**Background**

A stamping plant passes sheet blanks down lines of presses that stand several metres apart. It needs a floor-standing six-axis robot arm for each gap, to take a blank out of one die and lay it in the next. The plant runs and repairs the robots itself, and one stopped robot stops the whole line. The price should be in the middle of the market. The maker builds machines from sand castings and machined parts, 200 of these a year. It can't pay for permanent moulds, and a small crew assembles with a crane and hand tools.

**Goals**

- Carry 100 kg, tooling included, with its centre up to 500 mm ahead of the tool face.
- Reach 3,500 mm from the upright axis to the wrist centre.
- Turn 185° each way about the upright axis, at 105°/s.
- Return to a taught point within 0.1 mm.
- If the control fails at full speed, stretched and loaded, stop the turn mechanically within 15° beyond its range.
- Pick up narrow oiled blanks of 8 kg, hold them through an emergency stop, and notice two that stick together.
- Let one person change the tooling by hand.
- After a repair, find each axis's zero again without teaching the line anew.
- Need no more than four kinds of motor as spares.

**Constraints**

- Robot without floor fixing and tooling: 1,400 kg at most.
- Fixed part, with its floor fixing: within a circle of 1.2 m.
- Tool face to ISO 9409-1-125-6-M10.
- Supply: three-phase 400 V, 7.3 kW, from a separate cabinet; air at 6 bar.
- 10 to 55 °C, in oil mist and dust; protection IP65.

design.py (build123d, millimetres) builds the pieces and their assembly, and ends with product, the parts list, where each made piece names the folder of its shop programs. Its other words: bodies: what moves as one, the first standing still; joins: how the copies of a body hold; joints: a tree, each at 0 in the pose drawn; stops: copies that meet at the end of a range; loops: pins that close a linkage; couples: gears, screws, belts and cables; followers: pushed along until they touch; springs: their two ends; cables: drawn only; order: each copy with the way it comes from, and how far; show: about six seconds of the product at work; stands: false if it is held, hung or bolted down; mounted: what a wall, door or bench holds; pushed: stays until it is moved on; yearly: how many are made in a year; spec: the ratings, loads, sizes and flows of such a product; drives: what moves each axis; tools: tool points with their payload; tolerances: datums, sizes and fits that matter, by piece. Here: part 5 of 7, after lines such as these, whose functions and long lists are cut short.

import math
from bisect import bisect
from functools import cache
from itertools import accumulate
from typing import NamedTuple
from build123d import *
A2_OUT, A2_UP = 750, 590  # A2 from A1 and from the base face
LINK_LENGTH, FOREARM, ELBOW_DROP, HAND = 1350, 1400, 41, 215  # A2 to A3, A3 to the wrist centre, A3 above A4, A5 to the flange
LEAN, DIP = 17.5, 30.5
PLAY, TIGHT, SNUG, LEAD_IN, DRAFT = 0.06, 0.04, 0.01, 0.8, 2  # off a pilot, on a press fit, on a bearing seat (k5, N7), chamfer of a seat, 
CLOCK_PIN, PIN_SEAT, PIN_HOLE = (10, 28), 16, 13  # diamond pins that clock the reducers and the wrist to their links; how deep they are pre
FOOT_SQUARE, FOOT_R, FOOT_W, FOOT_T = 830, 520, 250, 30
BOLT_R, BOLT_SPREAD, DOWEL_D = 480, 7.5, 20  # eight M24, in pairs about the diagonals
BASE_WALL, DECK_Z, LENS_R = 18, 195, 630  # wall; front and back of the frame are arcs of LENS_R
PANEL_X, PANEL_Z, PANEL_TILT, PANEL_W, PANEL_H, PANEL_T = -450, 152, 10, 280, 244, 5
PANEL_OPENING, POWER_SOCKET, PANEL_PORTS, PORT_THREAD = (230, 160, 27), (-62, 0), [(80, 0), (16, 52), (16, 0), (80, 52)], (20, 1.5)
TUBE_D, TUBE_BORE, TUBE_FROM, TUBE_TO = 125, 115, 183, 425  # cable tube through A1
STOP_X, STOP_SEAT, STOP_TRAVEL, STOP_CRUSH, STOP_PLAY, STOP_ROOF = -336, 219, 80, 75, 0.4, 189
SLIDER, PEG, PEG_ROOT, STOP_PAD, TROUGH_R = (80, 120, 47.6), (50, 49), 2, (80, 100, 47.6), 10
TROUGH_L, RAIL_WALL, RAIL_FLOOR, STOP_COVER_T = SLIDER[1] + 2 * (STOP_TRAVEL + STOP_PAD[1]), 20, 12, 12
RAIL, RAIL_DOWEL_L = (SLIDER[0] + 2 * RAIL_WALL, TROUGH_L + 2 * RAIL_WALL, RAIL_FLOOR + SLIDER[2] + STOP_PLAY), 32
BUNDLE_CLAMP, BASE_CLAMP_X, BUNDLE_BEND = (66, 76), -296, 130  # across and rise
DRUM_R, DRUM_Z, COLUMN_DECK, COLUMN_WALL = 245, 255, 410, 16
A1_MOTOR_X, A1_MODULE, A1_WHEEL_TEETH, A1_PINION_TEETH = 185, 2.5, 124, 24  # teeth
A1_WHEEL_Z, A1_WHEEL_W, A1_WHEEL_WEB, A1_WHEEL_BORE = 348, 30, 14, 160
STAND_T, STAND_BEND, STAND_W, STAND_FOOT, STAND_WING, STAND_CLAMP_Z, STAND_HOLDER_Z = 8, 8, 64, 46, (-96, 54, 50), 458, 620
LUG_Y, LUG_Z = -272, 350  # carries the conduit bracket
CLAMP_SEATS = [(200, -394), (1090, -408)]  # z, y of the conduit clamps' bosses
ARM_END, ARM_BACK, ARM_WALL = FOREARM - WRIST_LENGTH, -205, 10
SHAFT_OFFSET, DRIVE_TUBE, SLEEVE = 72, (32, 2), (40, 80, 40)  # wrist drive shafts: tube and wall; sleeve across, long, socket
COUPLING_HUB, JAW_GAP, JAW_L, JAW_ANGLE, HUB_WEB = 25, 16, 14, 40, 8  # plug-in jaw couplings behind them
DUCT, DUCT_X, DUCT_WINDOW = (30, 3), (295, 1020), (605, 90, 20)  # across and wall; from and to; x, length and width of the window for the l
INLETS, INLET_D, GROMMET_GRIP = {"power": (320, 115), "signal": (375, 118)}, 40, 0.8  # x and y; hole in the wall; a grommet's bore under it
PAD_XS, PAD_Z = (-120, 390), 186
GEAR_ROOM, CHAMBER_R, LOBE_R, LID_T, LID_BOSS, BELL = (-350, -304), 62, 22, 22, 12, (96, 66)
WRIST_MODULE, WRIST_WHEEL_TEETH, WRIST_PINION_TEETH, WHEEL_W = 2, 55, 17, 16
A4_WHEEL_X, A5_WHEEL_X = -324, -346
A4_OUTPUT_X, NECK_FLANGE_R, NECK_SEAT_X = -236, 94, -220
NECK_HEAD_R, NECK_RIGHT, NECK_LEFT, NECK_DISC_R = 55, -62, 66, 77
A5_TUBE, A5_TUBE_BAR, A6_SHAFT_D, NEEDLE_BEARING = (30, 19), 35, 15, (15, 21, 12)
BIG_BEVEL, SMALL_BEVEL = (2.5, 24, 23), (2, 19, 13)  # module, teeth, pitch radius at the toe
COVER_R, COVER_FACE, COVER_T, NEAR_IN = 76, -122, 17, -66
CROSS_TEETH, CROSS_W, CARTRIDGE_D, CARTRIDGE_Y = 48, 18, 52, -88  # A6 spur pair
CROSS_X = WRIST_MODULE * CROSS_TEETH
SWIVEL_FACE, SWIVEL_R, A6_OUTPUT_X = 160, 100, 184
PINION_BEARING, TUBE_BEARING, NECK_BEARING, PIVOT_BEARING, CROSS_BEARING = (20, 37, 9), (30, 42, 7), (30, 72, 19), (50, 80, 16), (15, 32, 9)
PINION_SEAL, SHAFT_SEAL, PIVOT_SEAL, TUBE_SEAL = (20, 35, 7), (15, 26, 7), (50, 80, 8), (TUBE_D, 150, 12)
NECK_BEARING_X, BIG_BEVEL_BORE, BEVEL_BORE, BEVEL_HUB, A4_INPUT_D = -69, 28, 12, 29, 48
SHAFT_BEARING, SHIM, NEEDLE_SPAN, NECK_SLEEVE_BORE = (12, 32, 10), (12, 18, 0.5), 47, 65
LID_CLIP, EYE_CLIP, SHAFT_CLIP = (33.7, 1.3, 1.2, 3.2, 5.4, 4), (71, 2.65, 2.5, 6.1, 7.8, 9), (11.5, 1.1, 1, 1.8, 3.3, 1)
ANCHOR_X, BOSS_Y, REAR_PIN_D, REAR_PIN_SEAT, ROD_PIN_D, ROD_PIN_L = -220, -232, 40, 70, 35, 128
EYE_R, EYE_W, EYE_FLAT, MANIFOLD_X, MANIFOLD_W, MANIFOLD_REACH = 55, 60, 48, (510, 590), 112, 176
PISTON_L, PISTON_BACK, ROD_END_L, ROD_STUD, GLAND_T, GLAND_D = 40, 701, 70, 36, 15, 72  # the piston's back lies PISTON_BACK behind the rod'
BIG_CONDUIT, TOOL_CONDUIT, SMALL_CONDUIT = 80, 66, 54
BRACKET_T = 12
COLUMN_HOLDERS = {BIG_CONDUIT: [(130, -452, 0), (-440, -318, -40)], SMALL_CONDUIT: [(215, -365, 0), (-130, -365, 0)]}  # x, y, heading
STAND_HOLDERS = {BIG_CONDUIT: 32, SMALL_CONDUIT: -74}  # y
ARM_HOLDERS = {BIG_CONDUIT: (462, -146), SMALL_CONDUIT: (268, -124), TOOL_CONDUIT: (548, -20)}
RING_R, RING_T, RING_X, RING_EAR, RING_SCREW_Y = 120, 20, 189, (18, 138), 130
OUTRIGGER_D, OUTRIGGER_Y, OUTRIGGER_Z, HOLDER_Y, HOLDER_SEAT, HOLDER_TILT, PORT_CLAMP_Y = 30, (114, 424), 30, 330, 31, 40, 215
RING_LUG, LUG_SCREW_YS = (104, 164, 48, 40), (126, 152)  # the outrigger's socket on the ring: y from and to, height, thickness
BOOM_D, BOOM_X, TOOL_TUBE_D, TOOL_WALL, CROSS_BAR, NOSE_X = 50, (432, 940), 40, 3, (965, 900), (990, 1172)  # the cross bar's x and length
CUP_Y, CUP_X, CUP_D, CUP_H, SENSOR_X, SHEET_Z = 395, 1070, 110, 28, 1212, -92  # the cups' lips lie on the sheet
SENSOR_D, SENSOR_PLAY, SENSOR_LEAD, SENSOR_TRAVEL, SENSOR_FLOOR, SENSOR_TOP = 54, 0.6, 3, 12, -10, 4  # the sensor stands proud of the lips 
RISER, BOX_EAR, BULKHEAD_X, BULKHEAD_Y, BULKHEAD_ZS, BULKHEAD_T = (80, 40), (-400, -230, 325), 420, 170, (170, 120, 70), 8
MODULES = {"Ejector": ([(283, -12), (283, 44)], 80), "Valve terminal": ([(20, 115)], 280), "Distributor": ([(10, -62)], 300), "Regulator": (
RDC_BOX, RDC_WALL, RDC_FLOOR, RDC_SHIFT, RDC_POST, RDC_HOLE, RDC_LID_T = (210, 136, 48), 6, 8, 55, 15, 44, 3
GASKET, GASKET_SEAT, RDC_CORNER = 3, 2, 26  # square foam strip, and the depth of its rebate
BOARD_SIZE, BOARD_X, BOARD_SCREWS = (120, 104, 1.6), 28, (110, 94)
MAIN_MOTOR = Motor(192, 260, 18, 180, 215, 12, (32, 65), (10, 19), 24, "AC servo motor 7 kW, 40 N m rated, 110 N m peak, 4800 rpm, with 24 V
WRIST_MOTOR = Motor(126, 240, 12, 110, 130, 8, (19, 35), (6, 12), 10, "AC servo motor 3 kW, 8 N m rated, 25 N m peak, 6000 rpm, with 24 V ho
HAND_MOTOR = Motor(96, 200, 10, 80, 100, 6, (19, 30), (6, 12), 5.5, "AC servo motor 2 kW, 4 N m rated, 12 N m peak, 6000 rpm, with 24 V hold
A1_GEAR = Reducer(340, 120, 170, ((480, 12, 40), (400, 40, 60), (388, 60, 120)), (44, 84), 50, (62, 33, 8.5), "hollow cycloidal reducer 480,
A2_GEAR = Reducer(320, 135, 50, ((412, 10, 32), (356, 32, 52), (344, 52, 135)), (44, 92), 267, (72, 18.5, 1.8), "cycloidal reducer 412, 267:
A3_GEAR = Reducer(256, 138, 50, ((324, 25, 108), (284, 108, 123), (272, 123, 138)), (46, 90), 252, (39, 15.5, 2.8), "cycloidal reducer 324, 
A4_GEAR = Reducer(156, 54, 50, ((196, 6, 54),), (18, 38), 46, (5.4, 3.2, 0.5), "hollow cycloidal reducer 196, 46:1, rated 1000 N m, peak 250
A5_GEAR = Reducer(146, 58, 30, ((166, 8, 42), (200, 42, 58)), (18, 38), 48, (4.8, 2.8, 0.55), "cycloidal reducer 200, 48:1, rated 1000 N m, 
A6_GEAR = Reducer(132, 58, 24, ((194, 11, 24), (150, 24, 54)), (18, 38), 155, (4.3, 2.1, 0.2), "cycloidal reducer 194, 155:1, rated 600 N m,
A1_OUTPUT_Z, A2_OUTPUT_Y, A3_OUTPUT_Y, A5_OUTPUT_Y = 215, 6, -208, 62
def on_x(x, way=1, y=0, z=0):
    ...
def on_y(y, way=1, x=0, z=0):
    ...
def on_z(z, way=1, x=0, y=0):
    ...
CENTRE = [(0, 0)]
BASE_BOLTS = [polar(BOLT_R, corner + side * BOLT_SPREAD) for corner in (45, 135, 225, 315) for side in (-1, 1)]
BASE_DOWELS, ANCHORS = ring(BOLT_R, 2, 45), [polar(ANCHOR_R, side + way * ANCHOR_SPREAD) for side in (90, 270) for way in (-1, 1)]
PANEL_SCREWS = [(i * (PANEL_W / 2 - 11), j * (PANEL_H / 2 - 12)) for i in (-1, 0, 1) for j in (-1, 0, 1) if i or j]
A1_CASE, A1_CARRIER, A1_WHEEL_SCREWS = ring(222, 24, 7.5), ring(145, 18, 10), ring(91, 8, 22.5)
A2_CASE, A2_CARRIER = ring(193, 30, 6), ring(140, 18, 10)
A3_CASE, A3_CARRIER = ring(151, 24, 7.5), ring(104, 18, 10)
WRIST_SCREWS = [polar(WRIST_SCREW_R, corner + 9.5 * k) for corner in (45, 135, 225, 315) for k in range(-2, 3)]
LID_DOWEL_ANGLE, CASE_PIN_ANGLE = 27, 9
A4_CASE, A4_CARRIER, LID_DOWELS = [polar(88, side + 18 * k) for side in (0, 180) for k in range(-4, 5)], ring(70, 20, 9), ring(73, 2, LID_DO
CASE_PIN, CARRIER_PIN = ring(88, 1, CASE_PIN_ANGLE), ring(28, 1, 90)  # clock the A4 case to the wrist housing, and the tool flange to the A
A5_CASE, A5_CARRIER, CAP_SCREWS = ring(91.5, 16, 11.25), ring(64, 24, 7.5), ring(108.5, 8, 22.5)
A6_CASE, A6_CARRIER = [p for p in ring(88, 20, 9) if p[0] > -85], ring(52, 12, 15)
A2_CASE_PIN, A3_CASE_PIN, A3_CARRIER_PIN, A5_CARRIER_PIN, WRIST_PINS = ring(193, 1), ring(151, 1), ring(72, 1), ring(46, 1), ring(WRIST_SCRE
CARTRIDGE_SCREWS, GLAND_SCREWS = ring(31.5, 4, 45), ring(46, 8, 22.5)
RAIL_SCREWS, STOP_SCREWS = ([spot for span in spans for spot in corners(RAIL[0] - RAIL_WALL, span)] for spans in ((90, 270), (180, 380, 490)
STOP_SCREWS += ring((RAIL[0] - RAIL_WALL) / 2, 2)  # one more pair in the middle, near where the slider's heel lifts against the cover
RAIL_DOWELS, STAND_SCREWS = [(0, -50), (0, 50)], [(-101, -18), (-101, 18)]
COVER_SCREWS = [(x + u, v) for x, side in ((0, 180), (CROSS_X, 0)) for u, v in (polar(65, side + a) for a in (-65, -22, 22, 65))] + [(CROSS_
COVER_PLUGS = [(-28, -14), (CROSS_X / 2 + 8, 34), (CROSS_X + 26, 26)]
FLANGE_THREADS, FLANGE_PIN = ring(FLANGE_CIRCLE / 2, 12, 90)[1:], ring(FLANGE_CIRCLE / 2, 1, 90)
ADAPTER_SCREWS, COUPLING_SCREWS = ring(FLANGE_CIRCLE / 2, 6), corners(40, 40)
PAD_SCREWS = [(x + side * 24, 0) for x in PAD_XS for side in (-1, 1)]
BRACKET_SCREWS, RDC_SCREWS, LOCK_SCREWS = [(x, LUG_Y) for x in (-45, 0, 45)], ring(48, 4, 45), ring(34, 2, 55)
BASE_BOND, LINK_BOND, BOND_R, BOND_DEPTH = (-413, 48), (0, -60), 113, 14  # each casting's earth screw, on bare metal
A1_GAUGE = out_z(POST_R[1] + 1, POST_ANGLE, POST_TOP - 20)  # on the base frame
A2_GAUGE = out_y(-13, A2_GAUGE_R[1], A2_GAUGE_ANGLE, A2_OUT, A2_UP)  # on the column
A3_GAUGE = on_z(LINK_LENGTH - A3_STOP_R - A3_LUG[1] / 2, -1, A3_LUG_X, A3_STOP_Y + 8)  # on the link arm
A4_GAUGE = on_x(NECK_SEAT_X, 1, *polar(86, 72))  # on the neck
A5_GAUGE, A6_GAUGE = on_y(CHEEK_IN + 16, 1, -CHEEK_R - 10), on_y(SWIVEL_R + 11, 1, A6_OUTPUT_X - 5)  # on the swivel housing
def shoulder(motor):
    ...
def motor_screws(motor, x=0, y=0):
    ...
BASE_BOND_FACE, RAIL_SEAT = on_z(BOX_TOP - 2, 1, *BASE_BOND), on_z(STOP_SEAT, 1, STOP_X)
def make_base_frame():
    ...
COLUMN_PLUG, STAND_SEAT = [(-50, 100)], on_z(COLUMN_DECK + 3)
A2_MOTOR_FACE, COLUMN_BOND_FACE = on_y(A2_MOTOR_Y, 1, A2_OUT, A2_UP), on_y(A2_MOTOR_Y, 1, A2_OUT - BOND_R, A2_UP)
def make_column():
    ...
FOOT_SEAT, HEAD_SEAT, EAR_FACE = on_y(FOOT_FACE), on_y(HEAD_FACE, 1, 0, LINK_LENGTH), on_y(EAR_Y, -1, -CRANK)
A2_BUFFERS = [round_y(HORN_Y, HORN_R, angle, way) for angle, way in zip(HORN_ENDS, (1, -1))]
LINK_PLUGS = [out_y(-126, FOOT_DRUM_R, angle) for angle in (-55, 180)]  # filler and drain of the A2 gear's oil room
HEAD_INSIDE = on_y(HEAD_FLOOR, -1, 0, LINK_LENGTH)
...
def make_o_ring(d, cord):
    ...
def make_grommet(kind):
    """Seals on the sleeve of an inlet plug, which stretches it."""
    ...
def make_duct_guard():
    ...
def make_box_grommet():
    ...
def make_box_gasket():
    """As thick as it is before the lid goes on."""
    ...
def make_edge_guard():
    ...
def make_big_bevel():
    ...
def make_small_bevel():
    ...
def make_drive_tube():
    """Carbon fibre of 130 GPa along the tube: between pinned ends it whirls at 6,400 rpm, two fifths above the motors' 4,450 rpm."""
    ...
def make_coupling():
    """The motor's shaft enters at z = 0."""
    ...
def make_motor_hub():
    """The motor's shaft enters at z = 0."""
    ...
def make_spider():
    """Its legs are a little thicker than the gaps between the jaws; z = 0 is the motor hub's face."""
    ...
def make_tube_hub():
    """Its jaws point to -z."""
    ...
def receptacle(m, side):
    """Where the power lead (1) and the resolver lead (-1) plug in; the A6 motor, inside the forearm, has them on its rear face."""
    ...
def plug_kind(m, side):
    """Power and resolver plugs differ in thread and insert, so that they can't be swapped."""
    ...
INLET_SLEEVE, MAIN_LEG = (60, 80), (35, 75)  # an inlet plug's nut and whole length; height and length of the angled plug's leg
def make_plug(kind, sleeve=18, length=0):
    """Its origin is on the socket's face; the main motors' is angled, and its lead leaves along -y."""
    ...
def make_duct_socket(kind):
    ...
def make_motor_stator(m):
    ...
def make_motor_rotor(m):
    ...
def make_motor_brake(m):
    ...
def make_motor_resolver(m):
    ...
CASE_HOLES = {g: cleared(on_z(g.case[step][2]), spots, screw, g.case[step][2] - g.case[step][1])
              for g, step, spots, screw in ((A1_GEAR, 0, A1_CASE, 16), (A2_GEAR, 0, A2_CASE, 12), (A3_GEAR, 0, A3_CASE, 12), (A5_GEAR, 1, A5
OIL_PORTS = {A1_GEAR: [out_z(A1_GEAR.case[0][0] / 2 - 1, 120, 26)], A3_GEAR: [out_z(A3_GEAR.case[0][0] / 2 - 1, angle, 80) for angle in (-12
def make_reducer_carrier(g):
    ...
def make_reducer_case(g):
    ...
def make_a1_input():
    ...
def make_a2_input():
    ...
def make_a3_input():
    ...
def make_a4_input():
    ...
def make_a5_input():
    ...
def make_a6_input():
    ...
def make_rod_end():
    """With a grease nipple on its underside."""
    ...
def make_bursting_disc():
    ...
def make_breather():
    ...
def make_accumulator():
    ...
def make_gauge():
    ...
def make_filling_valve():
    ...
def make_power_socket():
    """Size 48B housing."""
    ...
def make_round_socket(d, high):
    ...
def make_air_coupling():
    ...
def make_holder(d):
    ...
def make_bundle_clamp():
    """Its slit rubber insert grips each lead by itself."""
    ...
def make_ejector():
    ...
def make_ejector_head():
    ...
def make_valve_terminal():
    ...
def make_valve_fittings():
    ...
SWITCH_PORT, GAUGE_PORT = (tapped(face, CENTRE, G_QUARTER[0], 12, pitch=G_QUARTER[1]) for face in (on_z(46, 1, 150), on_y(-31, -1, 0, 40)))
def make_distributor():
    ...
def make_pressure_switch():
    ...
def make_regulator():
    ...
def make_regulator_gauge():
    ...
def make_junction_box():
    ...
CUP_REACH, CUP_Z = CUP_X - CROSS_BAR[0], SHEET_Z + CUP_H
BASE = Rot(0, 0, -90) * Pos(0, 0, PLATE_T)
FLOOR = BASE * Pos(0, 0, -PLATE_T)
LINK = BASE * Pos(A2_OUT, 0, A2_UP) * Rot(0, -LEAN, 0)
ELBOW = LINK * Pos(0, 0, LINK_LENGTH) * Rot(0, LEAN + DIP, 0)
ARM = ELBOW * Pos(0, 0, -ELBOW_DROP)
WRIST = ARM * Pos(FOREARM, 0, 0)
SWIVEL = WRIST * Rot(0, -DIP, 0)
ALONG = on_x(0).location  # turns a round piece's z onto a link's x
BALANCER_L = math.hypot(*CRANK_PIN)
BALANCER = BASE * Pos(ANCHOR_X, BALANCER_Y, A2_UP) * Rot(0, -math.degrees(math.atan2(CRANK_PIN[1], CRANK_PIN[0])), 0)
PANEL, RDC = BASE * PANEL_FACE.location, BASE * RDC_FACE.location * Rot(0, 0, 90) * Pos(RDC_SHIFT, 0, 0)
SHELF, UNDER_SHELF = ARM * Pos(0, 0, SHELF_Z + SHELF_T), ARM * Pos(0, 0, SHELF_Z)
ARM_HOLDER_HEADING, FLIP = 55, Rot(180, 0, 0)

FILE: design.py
# Screws are of class 10.9; they and the piston rod's threads go in with thread lock. Gear rooms are closed with flange sealant, and their plugs with thread sealant.
PLACES, SCREWS = {}, {}  # name: [(body, location)], and name: (size, length, finish)


def lay(name, body, frame, face=Plane.XY, spots=CENTRE, turn=Location()):
    PLACES.setdefault(name, []).extend((body, frame * face.location * Pos(*spot) * turn) for spot in spots)


def screw(name, body, frame, face, spots, size, length, finish="blackened steel", turn=Location()):
    SCREWS[name] = size, length, finish
    lay(name, body, frame, face, spots, turn)


def lay_motor(name, m, body, axis, frame, length, facing=0, key=0):
    for part in ("stator", "brake", "resolver"):
        lay(f"{name} motor {part}", body, frame, turn=Rot(0, 0, facing))
    lay(f"{name} motor rotor", f"{axis} rotor", frame, turn=Rot(0, 0, key))
    screw(f"{axis} motor screw", body, frame, on_z(m.flange), motor_screws(m), m.screw, length)
    for side in (1, -1):
        lay(PLUGS[plug_kind(m, side)], body, frame * Rot(0, 0, facing), receptacle(m, side))


def lay_pins(body, frame, face, spots):
    lay("Clocking pin", body, frame, face.offset(-PIN_SEAT), spots)


def lay_reducer(axis, frame, carrier_on, case_on, input_on):
    for part, body in (("carrier", carrier_on), ("case", case_on), ("input", input_on)):
        lay(f"{axis} reducer {part}", body, frame)


def lay_bearing(name, housing, shaft, frame, face):
    lay(f"{name} outer ring", housing, frame, face)
    lay(f"{name} inner ring", shaft, frame, face)


def lay_bond(body, frame, face, spots, heading):
    lay("Earth lug", body, frame, face, spots, Rot(0, 0, heading))
    screw("Bonding screw", body, frame, face.offset(LUG_T), spots, 8, 12, "zinc steel")


ORANGE, BLACK = "#fb8c12 paint", "#1c1c1e paint"
PLUGS, SOCKETS = {"main": "Main motor plug", "power": "Motor plug", "signal": "Resolver plug"}, ("Data connector", "Bus connector", "Supply connector", "Air coupling")

# ---------------------------------------------------------------- base
lay("Foundation plate", "base", FLOOR)
lay("Anchor", "base", BASE, spots=ANCHORS)
lay("Base dowel", "base", BASE, on_z(-25), BASE_DOWELS[:1])
lay("Diamond pin", "base", BASE, on_z(-25), BASE_DOWELS[1:], Rot(0, 0, 45))
lay("Base frame", "base", BASE)
lay("Foundation washer", "base", BASE, on_z(FOOT_T), BASE_BOLTS)
lay("Foundation bolt", "base", BASE, on_z(FOOT_T + 4), BASE_BOLTS)
lay("Cable tube", "base", BASE, on_z(TUBE_FROM))
lay("Edge guard", "base", BASE, on_z(TUBE_TO))
lay("Connector panel", "base", PANEL)
screw("Panel screw", "base", PANEL, on_z(PANEL_T), PANEL_SCREWS, 6, 16)
lay("Motor connector", "base", PANEL, on_z(PANEL_T), [POWER_SOCKET])
screw("Connector screw", "base", PANEL, on_z(PANEL_T + 5), POWER_SCREWS, 6, 12, "zinc steel")
for name, spot in zip(SOCKETS, PANEL_PORTS):
    lay(name, "base", PANEL, on_z(PANEL_T), [spot])
screw("Earth screw", "base", PANEL, on_z(-LUG_T), EARTH_STUD, 8, 25, "zinc steel", FLIP)
lay("Earth lug", "base", PANEL, spots=EARTH_STUD, turn=Rot(0, 0, 90) * FLIP)
lay("Earth lug", "base", PANEL, on_z(PANEL_T + NUT_H), EARTH_STUD, Rot(0, 0, -90))
for z in (PANEL_T, PANEL_T + NUT_H + LUG_T):
    lay("Earth nut", "base", PANEL, on_z(z), EARTH_STUD)
lay_bond("base", BASE, BASE_BOND_FACE, CENTRE, 180)
lay("Zero gauge", "base", BASE, A1_GAUGE)
lay("Bundle clamp", "base", BASE, on_z(STOP_ROOF, -1, BASE_CLAMP_X))
STOP_RAIL = BASE * RAIL_SEAT.location
TROUGH = STOP_RAIL * Pos(0, 0, RAIL_FLOOR)
lay("Rail dowel", "base", TROUGH, on_z(-RAIL_DOWEL_L - 0.5), RAIL_DOWELS)
lay("Stop rail", "base", STOP_RAIL)
lay("Stop slider", "A1 stop", TROUGH)
lay("Stop pad", "base", TROUGH, spots=[(0, side * (TROUGH_L - STOP_PAD[1]) / 2) for side in (-1, 1)])
lay("Stop cover", "base", STOP_RAIL, on_z(RAIL[2]))
screw("Rail screw", "base", STOP_RAIL, on_z(RAIL[2] + STOP_COVER_T), RAIL_SCREWS, 10, 90)
screw("Stop screw", "base", STOP_RAIL, on_z(RAIL[2] + STOP_COVER_T), STOP_SCREWS, 10, 30)

# ---------------------------------------------------------------- A1 and column
A1_MOTOR, A2_MOTOR, A3_MOTOR = BASE * Pos(A1_MOTOR_X, 0, COLUMN_DECK), BASE * A2_MOTOR_FACE.location, ARM * A3_MOTOR_FACE.location
lay("Rotating column", "column", BASE)
lay_reducer("A1", BASE * Pos(0, 0, A1_OUTPUT_Z), "base", "column", "A1 input")
screw("A1 carrier screw", "base", BASE, on_z(DECK_Z - BASE_WALL + 2, -1), A1_CARRIER, 16, 60)
screw("A1 case screw", "column", BASE, on_z(A1_OUTPUT_Z + A1_GEAR.case[0][1], -1), A1_CASE, 16, 55, ORANGE)
lay("A1 wheel", "A1 input", BASE, on_z(A1_WHEEL_Z))
screw("A1 wheel screw", "A1 input", BASE, on_z(A1_WHEEL_Z + A1_WHEEL_WEB), A1_WHEEL_SCREWS, 8, 25)
lay_motor("Main", MAIN_MOTOR, "column", "A1", A1_MOTOR, 35, 0, 180 / A1_PINION_TEETH)
lay("A1 pinion", "A1 rotor", A1_MOTOR, on_z(-shoulder(MAIN_MOTOR) - PINION_L), turn=Rot(0, 0, 180 / A1_PINION_TEETH))
lay("Tube seal", "column", BASE, on_z(COLUMN_DECK + 1, -1))
lay("Oil plug", "column", BASE, on_z(COLUMN_DECK + 3), COLUMN_PLUG)
lay("Oil plug", "column", BASE * Pos(0, 0, A1_OUTPUT_Z), *OIL_PORTS[A1_GEAR])
lay("Zero gauge", "column", BASE, A2_GAUGE)
lay_bond("column", BASE, COLUMN_BOND_FACE, CENTRE, 180)
lay("Conduit bracket", "column", BASE, on_z(LUG_Z))
screw("Bracket screw", "column", BASE, on_z(LUG_Z + BRACKET_T), BRACKET_SCREWS, 12, 30)
HOLDERS = {BIG_CONDUIT: "Large holder", SMALL_CONDUIT: "Small holder", TOOL_CONDUIT: "Tool holder"}
for d, spots in COLUMN_HOLDERS.items():
    for x, y, heading in spots:
        lay(HOLDERS[d], "column", BASE, on_z(LUG_Z + BRACKET_T, 1, x, y), turn=Rot(0, 0, heading))
lay("Cable stand", "column", BASE)
screw("Stand screw", "column", BASE, STAND_SEAT.offset(STAND_T), STAND_SCREWS, 10, 20)
for name, spot in zip(("Bundle clamp", *(HOLDERS[d] for d in STAND_HOLDERS)), STAND_SPOTS):
    lay(name, "column", BASE, STAND_FACE, [spot], Rot(0, 0, 90))
lay("Resolver box", "column", RDC)
screw("Box screw", "column", RDC, on_z(RDC_FLOOR, 1, -RDC_SHIFT), RDC_SCREWS, 6, 20, "zinc steel")
lay("Box grommet", "column", RDC, on_z(RDC_FLOOR, 1, -RDC_SHIFT))
lay("Box gasket", "column", RDC, on_z(RDC_BOX[2] - GASKET_SEAT))
lay("Standoff", "column", RDC, on_z(RDC_FLOOR), BOARD_SPOTS)
lay("Resolver board", "column", RDC, on_z(RDC_FLOOR + RDC_POST, 1, BOARD_X))
screw("Board screw", "column", RDC, on_z(RDC_FLOOR + RDC_POST + BOARD_SIZE[2]), BOARD_SPOTS, 3, 6, "zinc steel")
lay("Resolver box lid", "column", RDC, on_z(RDC_BOX[2]))
screw("Box lid screw", "column", RDC, on_z(RDC_BOX[2] + RDC_LID_T), RDC_LID_SCREWS, 4, 12, "zinc steel")

# ---------------------------------------------------------------- A2 and link arm
lay("Link arm", "link", LINK)
lay_pins("link", LINK, FOOT_SEAT, A2_CASE_PIN)
lay_pins("link", LINK, on_y(A3_OUTPUT_Y, 1, 0, LINK_LENGTH), A3_CARRIER_PIN)
lay("A2 reducer carrier", "column", BASE, on_y(A2_OUTPUT_Y, -1, A2_OUT, A2_UP))
lay("A2 reducer case", "link", LINK, on_y(A2_OUTPUT_Y, -1))
lay("A2 reducer input", "A2 rotor", BASE, on_y(A2_OUTPUT_Y, -1, A2_OUT, A2_UP))
screw("A2 carrier screw", "column", A2_MOTOR, on_z(-0.2), A2_CARRIER, 16, 50, ORANGE)
screw("A2 case screw", "link", LINK, on_y(A2_OUTPUT_Y - A2_GEAR.case[0][1]), A2_CASE, 12, 45, ORANGE)
lay_motor("Main", MAIN_MOTOR, "column", "A2", A2_MOTOR, 35, 180)
for face in LINK_PLUGS:
    lay("Oil plug", "link", LINK, face)
lay_bond("link", LINK, HEAD_INSIDE, [LINK_BOND], 0)
for face in A2_BUFFERS:
    lay("Buffer", "link", LINK, face)
lay("Zero gauge", "link", LINK, A3_GAUGE)
for z, y in CLAMP_SEATS:
    lay("Large holder", "link", LINK, on_y(y, -1, 0, z), turn=Rot(0, 0, 90))

# ---------------------------------------------------------------- counterbalance
CYLINDER = BALANCER * ALONG
lay("Cylinder eye", "cylinder", BALANCER, on_y(0))
lay_bearing("Eye bearing", "cylinder", "column", BALANCER, on_y(-EYE_BEARING[2] / 2))
lay("Eye circlip", "cylinder", BALANCER, on_y(EYE_BEARING[2] / 2))
for side in (1, -1):
    lay("Eye spacer", "column", BALANCER, on_y(side * EYE_BEARING[2] / 2, side))
for name in ("Cylinder bottom", "Cylinder barrel", "Manifold", "Gland"):
    lay(name, "cylinder", CYLINDER)
lay("Rod seal", "cylinder", CYLINDER, on_z(GLAND_NOSE + 11, -1))
lay("Rod wiper", "cylinder", CYLINDER, on_z(GLAND_FACE - WIPER[2]))
lay("Gland O-ring", "cylinder", CYLINDER, on_z(GLAND_NOSE + 22.4))
screw("Gland screw", "cylinder", CYLINDER, on_z(GLAND_FACE), GLAND_SCREWS, 8, 25)
lay("Flask seal", "cylinder", CYLINDER, FLASK_FACE)
lay("Accumulator", "cylinder", CYLINDER, FLASK_FACE.offset(FLASK_SEAL[2]))
for name, face in (("Pressure gauge", GAUGE_FACE), ("Bursting disc", DISC_FACE), ("Filling valve", FILL_FACE)):
    lay("Port seal", "cylinder", CYLINDER, face)
    lay(name, "cylinder", CYLINDER, face.offset(PORT_SEAL[2]))
lay("Breather", "cylinder", CYLINDER, VENT_FACE)
lay("Piston", "rod", CYLINDER, on_z(BALANCER_L - PISTON_BACK))
lay("Piston seal", "rod", CYLINDER, on_z(BALANCER_L - PISTON_BACK + PISTON_L - 11))
lay("Guide ring", "rod", CYLINDER, on_z(BALANCER_L - PISTON_BACK + GUIDE_Z + 0.1))
lay("Piston rod", "rod", CYLINDER, on_z(BALANCER_L - PISTON_BACK + PISTON_L))
lay("Rod end", "rod", BALANCER, on_z(0, 1, BALANCER_L))
lay("Rear pin", "column", BASE, on_y(BOSS_Y - EYE_W, -1, ANCHOR_X, A2_UP))
screw("Rear pin screw", "column", BASE, on_y(BOSS_Y - EYE_W - 8, -1, ANCHOR_X, A2_UP), CENTRE, 12, 160)
lay("Rod pin", "link", LINK, EAR_FACE)
lay("Lock plate", "link", LINK, EAR_FACE)
screw("Lock screw", "link", LINK, EAR_FACE.offset(LOCK_T), LOCK_SCREWS, 8, 20)

# ---------------------------------------------------------------- A3 and arm
lay("Arm", "arm", ARM)
lay_pins("arm", ARM, BARREL_SEAT, A3_CASE_PIN)
lay_pins("arm", ARM, ARM_FRONT, WRIST_PINS)
lay("A3 reducer carrier", "link", LINK, on_y(A3_OUTPUT_Y, 1, 0, LINK_LENGTH))
lay("A3 reducer case", "arm", ELBOW, on_y(A3_OUTPUT_Y))
lay("A3 reducer input", "A3 rotor", ELBOW, on_y(A3_OUTPUT_Y))
screw("A3 carrier screw", "link", LINK, HEAD_INSIDE, A3_CARRIER, 16, 50)
screw("A3 case screw", "arm", ELBOW, on_y(A3_OUTPUT_Y + A3_GEAR.case[0][1], -1), A3_CASE, 12, 110)
for face in OIL_PORTS[A3_GEAR]:
    lay("Oil plug", "arm", ELBOW * on_y(A3_OUTPUT_Y).location, face)
lay_motor("Main", MAIN_MOTOR, "arm", "A3", A3_MOTOR, 35)
for face in A3_BUFFERS:
    lay("Buffer", "arm", ARM, face)
lay_bond("arm", ARM, A3_MOTOR_FACE, [(BOND_R, 0)], -90)

# ---------------------------------------------------------------- A4 and A5 drives; the teeth of both wheels stand in line, so that the A4 wheel slides through the A5 pinion
GEARBOX = WRIST * ALONG

for axis, side, wheel_x, key_angle in (("A4", 1, A4_WHEEL_X, 90), ("A5", -1, A5_WHEEL_X, 180 / WRIST_PINION_TEETH - 90)):
    rotor, z, outward = f"{axis} rotor", side * SHAFT_OFFSET, Rot(0, 0, key_angle)
    lay_motor("Wrist", WRIST_MOTOR, "arm", axis, ARM * on_x(ARM_BACK, -1, 0, z).location, 30, 0, -key_angle)
    for name, x in (("Motor hub", MOTOR_HUB_X), ("Coupling spider", MOTOR_HUB_X + COUPLING_HUB), ("Tube hub", TUBE_HUB_X), ("Drive tube", TUBE_HUB_X + HUB_WEB)):
        lay(name, rotor, ARM, on_x(x, 1, 0, z), turn=outward)
    lay("Drive sleeve", rotor, ARM, on_x(FRONT_SLEEVE_X, -1, 0, z), turn=outward.inverse())
    lay("Set screw", rotor, PLACES["Drive sleeve"][-1][1], on_y((WRIST_MOTOR.shaft[0] - PLAY / 2) / 2 + SET_SCREW_L, 1, 0, SET_SCREW_Z))
    lay(f"{axis} pinion shaft", rotor, GEARBOX, spots=[(0, z)], turn=outward)
    lay("Key", rotor, GEARBOX * Pos(0, z, 0) * outward, KEY_SEAT.offset(-KEY_DEPTH))
    lay_bearing("Pinion bearing", "arm", rotor, GEARBOX, on_z(GEAR_ROOM[1], 1, 0, z))
    lay_bearing("Pinion bearing", "arm", rotor, GEARBOX, on_z(GEAR_ROOM[0], -1, 0, z))
    lay("Pinion seal", "arm", GEARBOX, on_z(LID_FACE + 0.3, 1, 0, z))
    lay(f"{axis} wheel", "A4 input" if axis == "A4" else "A5 tube", GEARBOX, on_z(wheel_x), turn=Rot(0, 0, 90))
lay("Wrist housing", "arm", GEARBOX)
screw("Wrist screw", "arm", GEARBOX, WRIST_SCREW_SEAT, WRIST_SCREWS, 10, 35)
for face in HOUSING_PLUGS:
    lay("Small oil plug", "arm", GEARBOX, face.offset(-1))
lay("Wrist lid", "arm", GEARBOX)
lay("Lid dowel", "arm", GEARBOX, on_z(GEAR_ROOM[0] - 8), LID_DOWELS[:1])
lay("Lid diamond pin", "arm", GEARBOX, on_z(GEAR_ROOM[0] + 12), LID_DOWELS[1:], Rot(0, 0, LID_DOWEL_ANGLE) * FLIP)
lay("Case pin", "arm", GEARBOX, on_z(HOUSING_FACE - 12), CASE_PIN, Rot(0, 0, CASE_PIN_ANGLE))
screw("Lid screw", "arm", GEARBOX, LID_OUT, A4_CASE, 8, 100)
lay_reducer("A4", WRIST * on_x(A4_OUTPUT_X, -1).location, "wrist", "arm", "A4 input")
screw("A4 carrier screw", "wrist", WRIST, on_x(NECK_SEAT_X), A4_CARRIER, 8, 30, ORANGE)
lay("Wrist neck", "wrist", WRIST)
lay_pins("wrist", WRIST, on_y(A5_OUTPUT_Y), A5_CARRIER_PIN)
lay("Oil plug", "wrist", WRIST, NECK_PLUG)
lay("Zero gauge", "wrist", WRIST, A4_GAUGE)
lay("A5 tube", "A5 tube", GEARBOX)
lay_bearing("Tube bearing", "arm", "A5 tube", GEARBOX, on_z(TUBE_END))
lay_bearing("Neck bearing", "wrist", "A5 tube", GEARBOX, on_z(NECK_BEARING_X))
lay("Neck sleeve", "wrist", GEARBOX)
for x in NEEDLE_XS:
    lay("Needle bearing", "A5 tube", GEARBOX, on_z(x, -1))
lay("A5 bevel gear", "A5 tube", WRIST, on_x(0, -1))
lay("A5 bevel gear", "A5 input", WRIST, on_y(0), turn=Rot(0, 0, 180 / BIG_BEVEL[1]))
for body, face in (("A5 tube", on_x(0, -1)), ("A5 input", on_y(0))):
    lay("Bevel shim", body, WRIST, face.offset(BIG_BEVEL_BACK - BEVEL_SHIM[2]))
lay("A5 reducer carrier", "wrist", WRIST, on_y(A5_OUTPUT_Y))
lay("A5 reducer case", "swivel", SWIVEL, on_y(A5_OUTPUT_Y))
lay("A5 reducer input", "A5 input", WRIST, on_y(A5_OUTPUT_Y))
screw("A5 carrier screw", "wrist", WRIST, on_y(A5_OUTPUT_Y + A5_GEAR.length), A5_CARRIER, 8, 70)
screw("A5 case screw", "swivel", SWIVEL, on_y(A5_OUTPUT_Y + A5_GEAR.length), A5_CASE, 8, 30)
lay("Swivel housing", "swivel", SWIVEL)
lay("A5 cap", "swivel", SWIVEL, CHEEK_FACE)
screw("Cap screw", "swivel", SWIVEL, CHEEK_FACE.offset(7), CAP_SCREWS, 5, 16, ORANGE)
lay_bearing("Pivot bearing", "wrist", "swivel", WRIST, on_y(-CARTRIDGE_Z, -1))  # steadies the right cheek; the reducer's own bearings take the tilting moment
lay("Pivot seal", "wrist", WRIST, on_y(NECK_RIGHT))
for gauge, buffer in zip((A5_GAUGE, A6_GAUGE), A5_BUFFERS):
    lay("Zero gauge", "swivel", SWIVEL, gauge)
    lay("Wrist buffer", "swivel", SWIVEL, buffer)

# ---------------------------------------------------------------- A6 drive
A6_MOTOR = WRIST * on_x(BELL_FACE, -1).location
lay("Motor bell", "arm", WRIST, on_x(LID_FACE, -1))
lay_motor("Hand", HAND_MOTOR, "arm", "A6", A6_MOTOR, 90)
LEAD_DUCT = ARM * on_y(BELL[0] / 2).location
lay("Lead duct", "arm", LEAD_DUCT)
screw("Duct screw", "arm", LEAD_DUCT, on_z(DUCT[1]), DUCT_SCREWS, 5, 10)
lay("Duct guard", "arm", LEAD_DUCT, on_z(0, -1, DUCT_WINDOW[0]))
for kind, (x, _) in INLETS.items():
    lay(f"{kind.title()} inlet", "arm", LEAD_DUCT, on_z(DUCT[0], 1, x))
    lay(f"{kind.title()} inlet plug", "arm", LEAD_DUCT, on_z(DUCT[0] + SOCKET_H, 1, x))
    lay(f"{kind.title()} grommet", "arm", ARM, ARM_INLETS[kind])
lay("Shaft coupling", "A6 rotor", A6_MOTOR, on_z(-shoulder(HAND_MOTOR), -1))
lay("A6 shaft", "A6 rotor", GEARBOX)
lay("A6 shaft seal", "arm", GEARBOX, on_z(SHAFT_SEAL_X))
lay_bearing("Shaft bearing", "arm", "A6 rotor", GEARBOX, on_z(SHAFT_BEARING_X[0]))
for x in (SHAFT_BEARING_X[1], SHAFT_CLIP_X):
    lay("Shim", "A6 rotor", GEARBOX, on_z(x))
lay("Lid circlip", "arm", GEARBOX, on_z(SHAFT_BEARING_X[0], -1))
lay("Shaft circlip", "A6 rotor", GEARBOX, on_z(SHAFT_CLIP_X, -1))
lay("A6 bevel gear", "A6 rotor", WRIST, on_x(0, -1))
for body, (x, _), phase, bevel_phase in zip(("A6 rear shaft", "A6 front shaft"), CROSS_SPOTS, (0, 180 / CROSS_TEETH), (180 - DIP, 0)):
    frame = SWIVEL * on_y(0, -1, x).location
    lay("Bearing cartridge", "swivel", frame)
    lay("Cartridge shim", "swivel", frame, on_z(-CARTRIDGE_Y))
    screw("Cartridge screw", "swivel", frame, on_z(CARTRIDGE_TOP), CARTRIDGE_SCREWS, 4, 12)
    lay_bearing("Cross bearing", "swivel", body, frame, on_z(CARTRIDGE_Z))
    lay_bearing("Cross bearing", "swivel", body, frame, on_z(CARTRIDGE_TOP, -1))
    lay("Cross shaft", body, frame)
    lay("Cross spacer", body, frame, on_z(CARTRIDGE_Z + CROSS_BEARING[2]))
    lay("Cross gear", body, frame, turn=Rot(0, 0, phase))
    lay("A6 bevel gear", body, frame, turn=Rot(0, 0, bevel_phase))
lay("A6 bevel gear", "A6 input", SWIVEL, on_x(CROSS_X))
lay("Shim", "A6 input", SWIVEL, on_x(CROSS_X + BEVEL_HUB))
lay("Side cover", "swivel", SWIVEL, COVER_SEAT)
screw("Cover screw", "swivel", SWIVEL, COVER_SEAT.offset(COVER_T - 5.5), COVER_SCREWS, 6, 20, ORANGE)
lay("Oil plug", "swivel", SWIVEL, COVER_SEAT.offset(COVER_T), COVER_PLUGS)
lay("Oil plug", "swivel", SWIVEL, SWIVEL_PLUG)
lay_reducer("A6", SWIVEL * on_x(A6_OUTPUT_X, -1).location, "flange", "swivel", "A6 input")
screw("A6 case screw", "swivel", SWIVEL, on_x(A6_OUTPUT_X - A6_GEAR.case[0][1]), A6_CASE, 8, 25, ORANGE)
lay("Tool flange", "flange", SWIVEL * ALONG)
lay("Carrier pin", "flange", SWIVEL, on_x(A6_OUTPUT_X - 12), CARRIER_PIN, Rot(0, 0, 90))
screw("Flange screw", "flange", SWIVEL, on_x(FLANGE_FLOOR), A6_CARRIER, 10, 30)

# ---------------------------------------------------------------- valve plate
lay("Riser", "arm", ARM, on_z(PAD_Z), [(x, 0) for x in PAD_XS])
lay("Valve plate", "arm", UNDER_SHELF)
screw("Plate screw", "arm", SHELF, Plane.XY, PAD_SCREWS, 10, 80, "zinc steel")
for name, parts in (("Ejector", ["Ejector head"]), ("Valve terminal", ["Valve fittings"]), ("Distributor", []), ("Regulator", [])):
    for part in (name, *parts):
        lay(part, "arm", SHELF, spots=MODULES[name][0])
lay("Pressure switch", "arm", SHELF, spots=MODULES["Distributor"][0], turn=SWITCH_PORT.face.location)
lay("Regulator gauge", "arm", SHELF, spots=MODULES["Regulator"][0], turn=GAUGE_PORT.face.location)
screw("Module screw", "arm", UNDER_SHELF, Plane.XY, MODULE_SCREWS, 6, 25, "zinc steel", FLIP)
lay("Junction box", "arm", UNDER_SHELF, on_z(0, 1, (BOX_EAR[0] + BOX_EAR[1]) / 2, BOX_EAR[2] - 60))
screw("Junction screw", "arm", SHELF, Plane.XY, BOX_SCREWS, 6, 25, "zinc steel")
lay("Bulkhead", "arm", UNDER_SHELF, on_z(0, 1, BULKHEAD_X, BULKHEAD_Y))
screw("Bulkhead screw", "arm", UNDER_SHELF, on_z(-BULKHEAD_T), BULKHEAD_SCREWS, 8, 20, "zinc steel", FLIP)
for name, z in zip(SOCKETS[1:], BULKHEAD_ZS):
    lay(name, "arm", ARM, on_x(BULKHEAD_X, -1, BULKHEAD_Y, z))
for d in (BIG_CONDUIT, SMALL_CONDUIT):
    lay(HOLDERS[d], "arm", UNDER_SHELF, spots=[ARM_HOLDERS[d]], turn=Rot(0, 0, ARM_HOLDER_HEADING) * FLIP)
lay("Tool holder", "arm", SHELF, spots=[ARM_HOLDERS[TOOL_CONDUIT]])

# ---------------------------------------------------------------- tooling
RING, OUTRIGGER_X = SWIVEL * on_x(RING_X).location, RING_X + RING_LUG[3] / 2
lay("Ring carrier", "flange", RING)
lay("Ring cap", "flange", RING, turn=Rot(0, 0, 180))
screw("Ring screw", "flange", RING, on_x(-RING_EAR[0], -1, 0, RING_T / 2), RING_SCREWS, 8, 35, "zinc steel")
lay("Outrigger", "flange", SWIVEL, on_y(OUTRIGGER_Y[0], 1, OUTRIGGER_X, OUTRIGGER_Z))
screw("Lug screw", "flange", RING, LUG_TOP, LUG_SCREWS, 8, 25, "zinc steel")
lay("Port clamp", "flange", SWIVEL, on_z(OUTRIGGER_Z, 1, OUTRIGGER_X, PORT_CLAMP_Y))
HOLDER_CLAMP = SWIVEL * Pos(OUTRIGGER_X, HOLDER_Y, OUTRIGGER_Z) * Rot(0, HOLDER_TILT, 0)
lay("Holder clamp", "flange", HOLDER_CLAMP)
lay("Tool holder", "flange", HOLDER_CLAMP, on_x(HOLDER_SEAT), turn=Rot(0, 0, 90))
lay("Flange dowel", "flange", SWIVEL, on_x(HAND - 10), FLANGE_PIN)
lay("Adapter", "flange", SWIVEL * ALONG)
screw("Adapter screw", "flange", SWIVEL, on_x(ADAPTER_SEAT), ADAPTER_SCREWS, 10, 30, "zinc steel")
lay("Hose saddle", "flange", SWIVEL * ALONG, SADDLE_FACE)
screw("Saddle screw", "flange", SWIVEL * ALONG, SADDLE_FACE.offset(SADDLE[2]), CENTRE, 6, 35, "zinc steel")
screw("Coupling screw", "flange", SWIVEL, on_x(ADAPTER_FACE - 20, -1), COUPLING_SCREWS, 8, 35, "zinc steel")
for name in ("Quick coupling", "Coupling lever", "Coupling plug"):
    lay(name, "flange", SWIVEL)
lay("Boom", "flange", SWIVEL, on_x(BOOM_X[0]))
lay("Cross clamp", "flange", SWIVEL, on_z(0, 1, CROSS_BAR[0]))
lay("Cross bar", "flange", SWIVEL, on_y(-CROSS_BAR[1] / 2, 1, CROSS_BAR[0]))
for side in (1, -1):
    lay("Tube plug", "flange", SWIVEL, on_y(side * CROSS_BAR[1] / 2, side, CROSS_BAR[0]))
lay("Nose tube", "flange", SWIVEL, on_x(NOSE_X[0]))
lay("Cup arm", "flange", SWIVEL, spots=[(CROSS_BAR[0], way * CUP_Y) for way in (1, -1)])
for name in ("Cup fitting", "Suction cup"):
    lay(name, "flange", SWIVEL, on_z(CUP_Z), [(CUP_X, way * CUP_Y) for way in (1, -1)])
SENSOR = SWIVEL * Pos(SENSOR_X, 0, 0)
lay("Sensor holder", "flange", SENSOR)
lay("Sheet sensor", "sensor", SENSOR)
lay("Sensor spring", "flange", SENSOR, on_z(SENSOR_FLOOR, -1))
lay("Sensor nut", "sensor", SENSOR, on_z(SENSOR_TOP))


def placed(name, piece=None):
    piece = piece or make_cap_screw(*SCREWS[name][:2])
    return [place * piece for _, place in PLACES[name]]


if __name__ == "__main__":
    assembly = Compound(children=[
        *placed("Foundation plate", make_foundation_plate()),  # Foundation plate
        *placed("Anchor", make_anchor()),  # Anchor
        *placed("Base dowel", make_dowel(DOWEL_D, 50)),  # Base dowel
        *placed("Diamond pin", make_diamond_pin(DOWEL_D, 50, 25)),  # Diamond pin
        *placed("Base frame", make_base_frame()),  # Base frame
        *placed("Foundation washer", make_washer()),  # Foundation washer
        *placed("Foundation bolt", make_foundation_bolt()),  # Foundation bolt
        *placed("Cable tube", make_cable_tube()),  # Cable tube
        *placed("Edge guard", make_edge_guard()),  # Edge guard
        *placed("Connector panel", make_connector_panel()),  # Connector panel
        *placed("Panel screw"),  # Panel screw
        *placed("Motor connector", make_power_socket()),  # Motor connector
        *placed("Connector screw"),  # Connector screw
        *placed("Data connector", make_round_socket(23, 28)),  # Data connector
        *placed("Bus connector", make_round_socket(12, 22)),  # Bus connector
        *placed("Supply connector", make_round_socket(22.2, 26)),  # Supply connector

        *placed("Air coupling", make_air_coupling()),  # Air coupling
        *placed("Earth screw"),  # Earth screw
        *placed("Earth lug", make_earth_lug()),  # Earth lug
        *placed("Earth nut", make_nut()),  # Earth nut
        *placed("Bonding screw"),  # Bonding screw
        *placed("Bundle clamp", make_bundle_clamp()),  # Bundle clamp
        *placed("Rail dowel", make_dowel(DOWEL_D + TIGHT, RAIL_DOWEL_L)),  # Rail dowel
        *placed("Stop rail", make_stop_rail()),  # Stop rail
        *placed("Stop slider", make_stop_slider()),  # Stop slider
        *placed("Stop pad", make_stop_pad()),  # Stop pad
        *placed("Stop cover", make_stop_cover()),  # Stop cover
        *placed("Rail screw"),  # Rail screw
        *placed("Stop screw"),  # Stop screw
        *placed("Rotating column", make_column()),  # Rotating column
        *placed("A1 reducer carrier", make_reducer_carrier(A1_GEAR)),  # A1 reducer carrier
        *placed("A1 reducer case", make_reducer_case(A1_GEAR)),  # A1 reducer case
        *placed("A1 reducer input", make_a1_input()),  # A1 reducer input
        *placed("A1 carrier screw"),  # A1 carrier screw
        *placed("A1 case screw"),  # A1 case screw
        *placed("A1 wheel", make_a1_wheel()),  # A1 wheel
        *placed("A1 wheel screw"),  # A1 wheel screw
        *placed("Main motor stator", make_motor_stator(MAIN_MOTOR)),  # Main motor stator
        *placed("Main motor brake", make_motor_brake(MAIN_MOTOR)),  # Main motor brake
        *placed("Main motor resolver", make_motor_resolver(MAIN_MOTOR)),  # Main motor resolver
        *placed("Main motor rotor", make_motor_rotor(MAIN_MOTOR)),  # Main motor rotor
        *placed("A1 motor screw"),  # A1 motor screw
        *placed("Main motor plug", make_plug("main")),  # Main motor plug
        *placed("Resolver plug", make_plug("signal")),  # Resolver plug
        *placed("A1 pinion", make_a1_pinion()),  # A1 pinion
        *placed("Tube seal", make_shaft_seal(*TUBE_SEAL)),  # Tube seal
        *placed("Oil plug", make_oil_plug()),  # Oil plug
        *placed("Zero gauge", make_zero_gauge()),  # Zero gauge
        *placed("Conduit bracket", make_conduit_bracket()),  # Conduit bracket
        *placed("Bracket screw"),  # Bracket screw
        *placed("Large holder", make_holder(BIG_CONDUIT)),  # Large holder
        *placed("Small holder", make_holder(SMALL_CONDUIT)),  # Small holder
        *placed("Cable stand", make_cable_stand()),  # Cable stand
        *placed("Stand screw"),  # Stand screw
        *placed("Resolver box", make_resolver_box()),  # Resolver box
        *placed("Box screw"),  # Box screw
        *placed("Box grommet", make_box_grommet()),  # Box grommet
        *placed("Box gasket", make_box_gasket()),  # Box gasket
        *placed("Standoff", make_standoff()),  # Standoff
        *placed("Resolver board", make_resolver_board()),  # Resolver board
        *placed("Board screw"),  # Board screw
        *placed("Resolver box lid", make_resolver_lid()),  # Resolver box lid
        *placed("Box lid screw"),  # Box lid screw
        *placed("Link arm", make_link_arm()),  # Link arm
        *placed("Clocking pin", make_diamond_pin(*CLOCK_PIN, PIN_SEAT)),  # Clocking pin
        *placed("A2 reducer carrier", make_reducer_carrier(A2_GEAR)),  # A2 reducer carrier
        *placed("A2 reducer case", make_reducer_case(A2_GEAR)),  # A2 reducer case
        *placed("A2 reducer input", make_a2_input()),  # A2 reducer input
        *placed("A2 carrier screw"),  # A2 carrier screw
        *placed("A2 case screw"),  # A2 case screw
        *placed("A2 motor screw"),  # A2 motor screw
        *placed("Buffer", make_buffer()),  # Buffer
        *placed("Cylinder eye", make_cylinder_eye()),  # Cylinder eye
        *placed("Eye bearing outer ring", make_outer_ring(*EYE_BEARING)),  # Eye bearing outer ring
        *placed("Eye bearing inner ring", make_inner_ring(*EYE_BEARING)),  # Eye bearing inner ring
        *placed("Eye circlip", make_bore_circlip(*EYE_CLIP)),  # Eye circlip
        *placed("Eye spacer", make_eye_spacer()),  # Eye spacer
        *placed("Cylinder bottom", make_cylinder_bottom()),  # Cylinder bottom
        *placed("Cylinder barrel", make_barrel()),  # Cylinder barrel
        *placed("Manifold", make_manifold()),  # Manifold
        *placed("Gland", make_gland()),  # Gland
        *placed("Rod seal", make_cup_seal(*ROD_SEAL)),  # Rod seal
        *placed("Rod wiper", make_rod_wiper()),  # Rod wiper
        *placed("Gland O-ring", make_o_ring(*GLAND_RING)),  # Gland O-ring
        *placed("Gland screw"),  # Gland screw
        *placed("Accumulator", make_accumulator()),  # Accumulator
        *placed("Pressure gauge", make_gauge()),  # Pressure gauge
        *placed("Bursting disc", make_bursting_disc()),  # Bursting disc
        *placed("Flask seal", make_flat_ring(*FLASK_SEAL)),  # Flask seal
        *placed("Port seal", make_flat_ring(*PORT_SEAL)),  # Port seal
        *placed("Breather", make_breather()),  # Breather
        *placed("Filling valve", make_filling_valve()),  # Filling valve
        *placed("Piston", make_piston()),  # Piston
        *placed("Piston seal", make_cup_seal(*PISTON_SEAL)),  # Piston seal
        *placed("Guide ring", make_guide_ring()),  # Guide ring
        *placed("Piston rod", make_piston_rod()),  # Piston rod
        *placed("Rod end", make_rod_end()),  # Rod end
        *placed("Rear pin", make_rear_pin()),  # Rear pin
        *placed("Rear pin screw"),  # Rear pin screw
        *placed("Rod pin", make_rod_pin()),  # Rod pin
        *placed("Lock plate", make_lock_plate()),  # Lock plate
        *placed("Lock screw"),  # Lock screw
        *placed("Arm", make_arm()),  # Arm
        *placed("A3 reducer carrier", make_reducer_carrier(A3_GEAR)),  # A3 reducer carrier
        *placed("A3 reducer case", make_reducer_case(A3_GEAR)),  # A3 reducer case
        *placed("A3 reducer input", make_a3_input()),  # A3 reducer input
        *placed("A3 carrier screw"),  # A3 carrier screw
        *placed("A3 case screw"),  # A3 case screw
        *placed("A3 motor screw"),  # A3 motor screw
        *placed("Wrist motor stator", make_motor_stator(WRIST_MOTOR)),  # Wrist motor stator
        *placed("Wrist motor brake", make_motor_brake(WRIST_MOTOR)),  # Wrist motor brake
        *placed("Wrist motor resolver", make_motor_resolver(WRIST_MOTOR)),  # Wrist motor resolver
        *placed("Wrist motor rotor", make_motor_rotor(WRIST_MOTOR)),  # Wrist motor rotor
        *placed("A4 motor screw"),  # A4 motor screw
        *placed("Motor hub", make_motor_hub()),  # Motor hub
        *placed("Coupling spider", make_spider()),  # Coupling spider
        *placed("Tube hub", make_tube_hub()),  # Tube hub
        *placed("Drive sleeve", make_drive_sleeve()),  # Drive sleeve
        *placed("Set screw", make_set_screw()),  # Set screw
        *placed("Drive tube", make_drive_tube()),  # Drive tube
        *placed("A4 pinion shaft", make_a4_pinion()),  # A4 pinion shaft
        *placed("Key", make_key()),  # Key
        *placed("Pinion bearing outer ring", make_outer_ring(*PINION_BEARING)),  # Pinion bearing outer ring
        *placed("Pinion bearing inner ring", make_inner_ring(*PINION_BEARING)),  # Pinion bearing inner ring
        *placed("Pinion seal", make_shaft_seal(*PINION_SEAL)),  # Pinion seal
        *placed("A4 wheel", make_a4_wheel()),  # A4 wheel
        *placed("A5 motor screw"),  # A5 motor screw
        *placed("A5 pinion shaft", make_a5_pinion()),  # A5 pinion shaft
        *placed("A5 wheel", make_a5_wheel()),  # A5 wheel
        *placed("Wrist housing", make_wrist_housing()),  # Wrist housing
        *placed("Wrist screw"),  # Wrist screw
        *placed("Small oil plug", make_small_plug()),  # Small oil plug
        *placed("Wrist lid", make_wrist_lid()),  # Wrist lid
        *placed("Lid dowel", make_dowel(6, 20)),  # Lid dowel
        *placed("Lid diamond pin", make_diamond_pin(6, 20, 12)),  # Lid diamond pin
        *placed("Case pin", make_diamond_pin(6, 20, 12)),  # Case pin
        *placed("Lid screw"),  # Lid screw
        *placed("A4 reducer carrier", make_reducer_carrier(A4_GEAR)),  # A4 reducer carrier
        *placed("A4 reducer case", make_reducer_case(A4_GEAR)),  # A4 reducer case
        *placed("A4 reducer input", make_a4_input()),  # A4 reducer input
        *placed("A4 carrier screw"),  # A4 carrier screw
        *placed("Wrist neck", make_wrist_neck()),  # Wrist neck
        *placed("A5 tube", make_a5_tube()),  # A5 tube
        *placed("Tube bearing outer ring", make_outer_ring(*TUBE_BEARING)),  # Tube bearing outer ring
        *placed("Tube bearing inner ring", make_inner_ring(*TUBE_BEARING)),  # Tube bearing inner ring
        *placed("Neck bearing outer ring", make_outer_ring(*NECK_BEARING)),  # Neck bearing outer ring
        *placed("Neck bearing inner ring", make_inner_ring(*NECK_BEARING)),  # Neck bearing inner ring
        *placed("Neck sleeve", make_neck_sleeve()),  # Neck sleeve
        *placed("Needle bearing", make_bush(*NEEDLE_BEARING)),  # Needle bearing
        *placed("A5 bevel gear", make_big_bevel()),  # A5 bevel gear
        *placed("Bevel shim", make_flat_ring(BEVEL_SHIM[0] + 0.1, *BEVEL_SHIM[1:])),  # Bevel shim
        *placed("A5 reducer carrier", make_reducer_carrier(A5_GEAR)),  # A5 reducer carrier
        *placed("A5 reducer case", make_reducer_case(A5_GEAR)),  # A5 reducer case
        *placed("A5 reducer input", make_a5_input()),  # A5 reducer input
        *placed("A5 carrier screw"),  # A5 carrier screw
        *placed("A5 case screw"),  # A5 case screw
        *placed("Swivel housing", make_swivel_housing()),  # Swivel housing
        *placed("A5 cap", make_a5_cap()),  # A5 cap
        *placed("Cap screw"),  # Cap screw
        *placed("Pivot bearing outer ring", make_outer_ring(*PIVOT_BEARING)),  # Pivot bearing outer ring
        *placed("Pivot bearing inner ring", make_inner_ring(*PIVOT_BEARING)),  # Pivot bearing inner ring
        *placed("Pivot seal", make_shaft_seal(*PIVOT_SEAL)),  # Pivot seal
        *placed("Wrist buffer", make_wrist_buffer()),  # Wrist buffer
        *placed("Motor bell", make_motor_bell()),  # Motor bell
        *placed("Hand motor stator", make_motor_stator(HAND_MOTOR)),  # Hand motor stator
        *placed("Hand motor brake", make_motor_brake(HAND_MOTOR)),  # Hand motor brake
        *placed("Hand motor resolver", make_motor_resolver(HAND_MOTOR)),  # Hand motor resolver
        *placed("Hand motor rotor", make_motor_rotor(HAND_MOTOR)),  # Hand motor rotor
        *placed("A6 motor screw"),  # A6 motor screw
        *placed("Motor plug", make_plug("power")),  # Motor plug
        *placed("Lead duct", make_lead_duct()),  # Lead duct
        *placed("Duct screw"),  # Duct screw
        *placed("Duct guard", make_duct_guard()),  # Duct guard
        *placed("Power inlet", make_duct_socket("power")),  # Power inlet
        *placed("Power inlet plug", make_plug("power", *INLET_SLEEVE)),  # Power inlet plug
        *placed("Power grommet", make_grommet("power")),  # Power grommet
        *placed("Signal inlet", make_duct_socket("signal")),  # Signal inlet
        *placed("Signal inlet plug", make_plug("signal", *INLET_SLEEVE)),  # Signal inlet plug
        *placed("Signal grommet", make_grommet("signal")),  # Signal grommet
        *placed("Shaft coupling", make_coupling()),  # Shaft coupling
        *placed("A6 shaft", make_a6_shaft()),  # A6 shaft
        *placed("A6 shaft seal", make_shaft_seal(*SHAFT_SEAL)),  # A6 shaft seal
        *placed("Shaft bearing outer ring", make_outer_ring(*SHAFT_BEARING)),  # Shaft bearing outer ring
        *placed("Shaft bearing inner ring", make_inner_ring(*SHAFT_BEARING)),  # Shaft bearing inner ring
        *placed("Shim", make_flat_ring(SHIM[0] + 0.1, *SHIM[1:])),  # Shim
        *placed("Lid circlip", make_bore_circlip(*LID_CLIP)),  # Lid circlip
        *placed("Shaft circlip", make_shaft_circlip(*SHAFT_CLIP)),  # Shaft circlip
        *placed("A6 bevel gear", make_small_bevel()),  # A6 bevel gear
        *placed("Bearing cartridge", make_cartridge()),  # Bearing cartridge
        *placed("Cartridge shim", make_cartridge_shim()),  # Cartridge shim
        *placed("Cartridge screw"),  # Cartridge screw
        *placed("Cross bearing outer ring", make_outer_ring(*CROSS_BEARING)),  # Cross bearing outer ring
        *placed("Cross bearing inner ring", make_inner_ring(*CROSS_BEARING)),  # Cross bearing inner ring
        *placed("Cross shaft", make_cross_shaft()),  # Cross shaft
        *placed("Cross spacer", make_cross_spacer()),  # Cross spacer
        *placed("Cross gear", make_cross_gear()),  # Cross gear
        *placed("Side cover", make_side_cover()),  # Side cover
        *placed("Cover screw"),  # Cover screw
        *placed("A6 reducer carrier", make_reducer_carrier(A6_GEAR)),  # A6 reducer carrier
        *placed("A6 reducer case", make_reducer_case(A6_GEAR)),  # A6 reducer case
        *placed("A6 reducer input", make_a6_input()),  # A6 reducer input
        *placed("A6 case screw"),  # A6 case screw
        *placed("Tool flange", make_tool_flange()),  # Tool flange
        *placed("Carrier pin", make_diamond_pin(8, 22, 12)),  # Carrier pin
        *placed("Flange screw"),  # Flange screw
        *placed("Riser", make_riser()),  # Riser
        *placed("Valve plate", make_valve_plate()),  # Valve plate
        *placed("Plate screw"),  # Plate screw
        *placed("Ejector", make_ejector()),  # Ejector
        *placed("Ejector head", make_ejector_head()),  # Ejector head
        *placed("Valve terminal", make_valve_terminal()),  # Valve terminal
        *placed("Valve fittings", make_valve_fittings()),  # Valve fittings
        *placed("Distributor", make_distributor()),  # Distributor
        *placed("Regulator", make_regulator()),  # Regulator
        *placed("Pressure switch", make_pressure_switch()),  # Pressure switch
        *placed("Regulator gauge", make_regulator_gauge()),  # Regulator gauge
        *placed("Module screw"),  # Module screw
        *placed("Junction box", make_junction_box()),  # Junction box
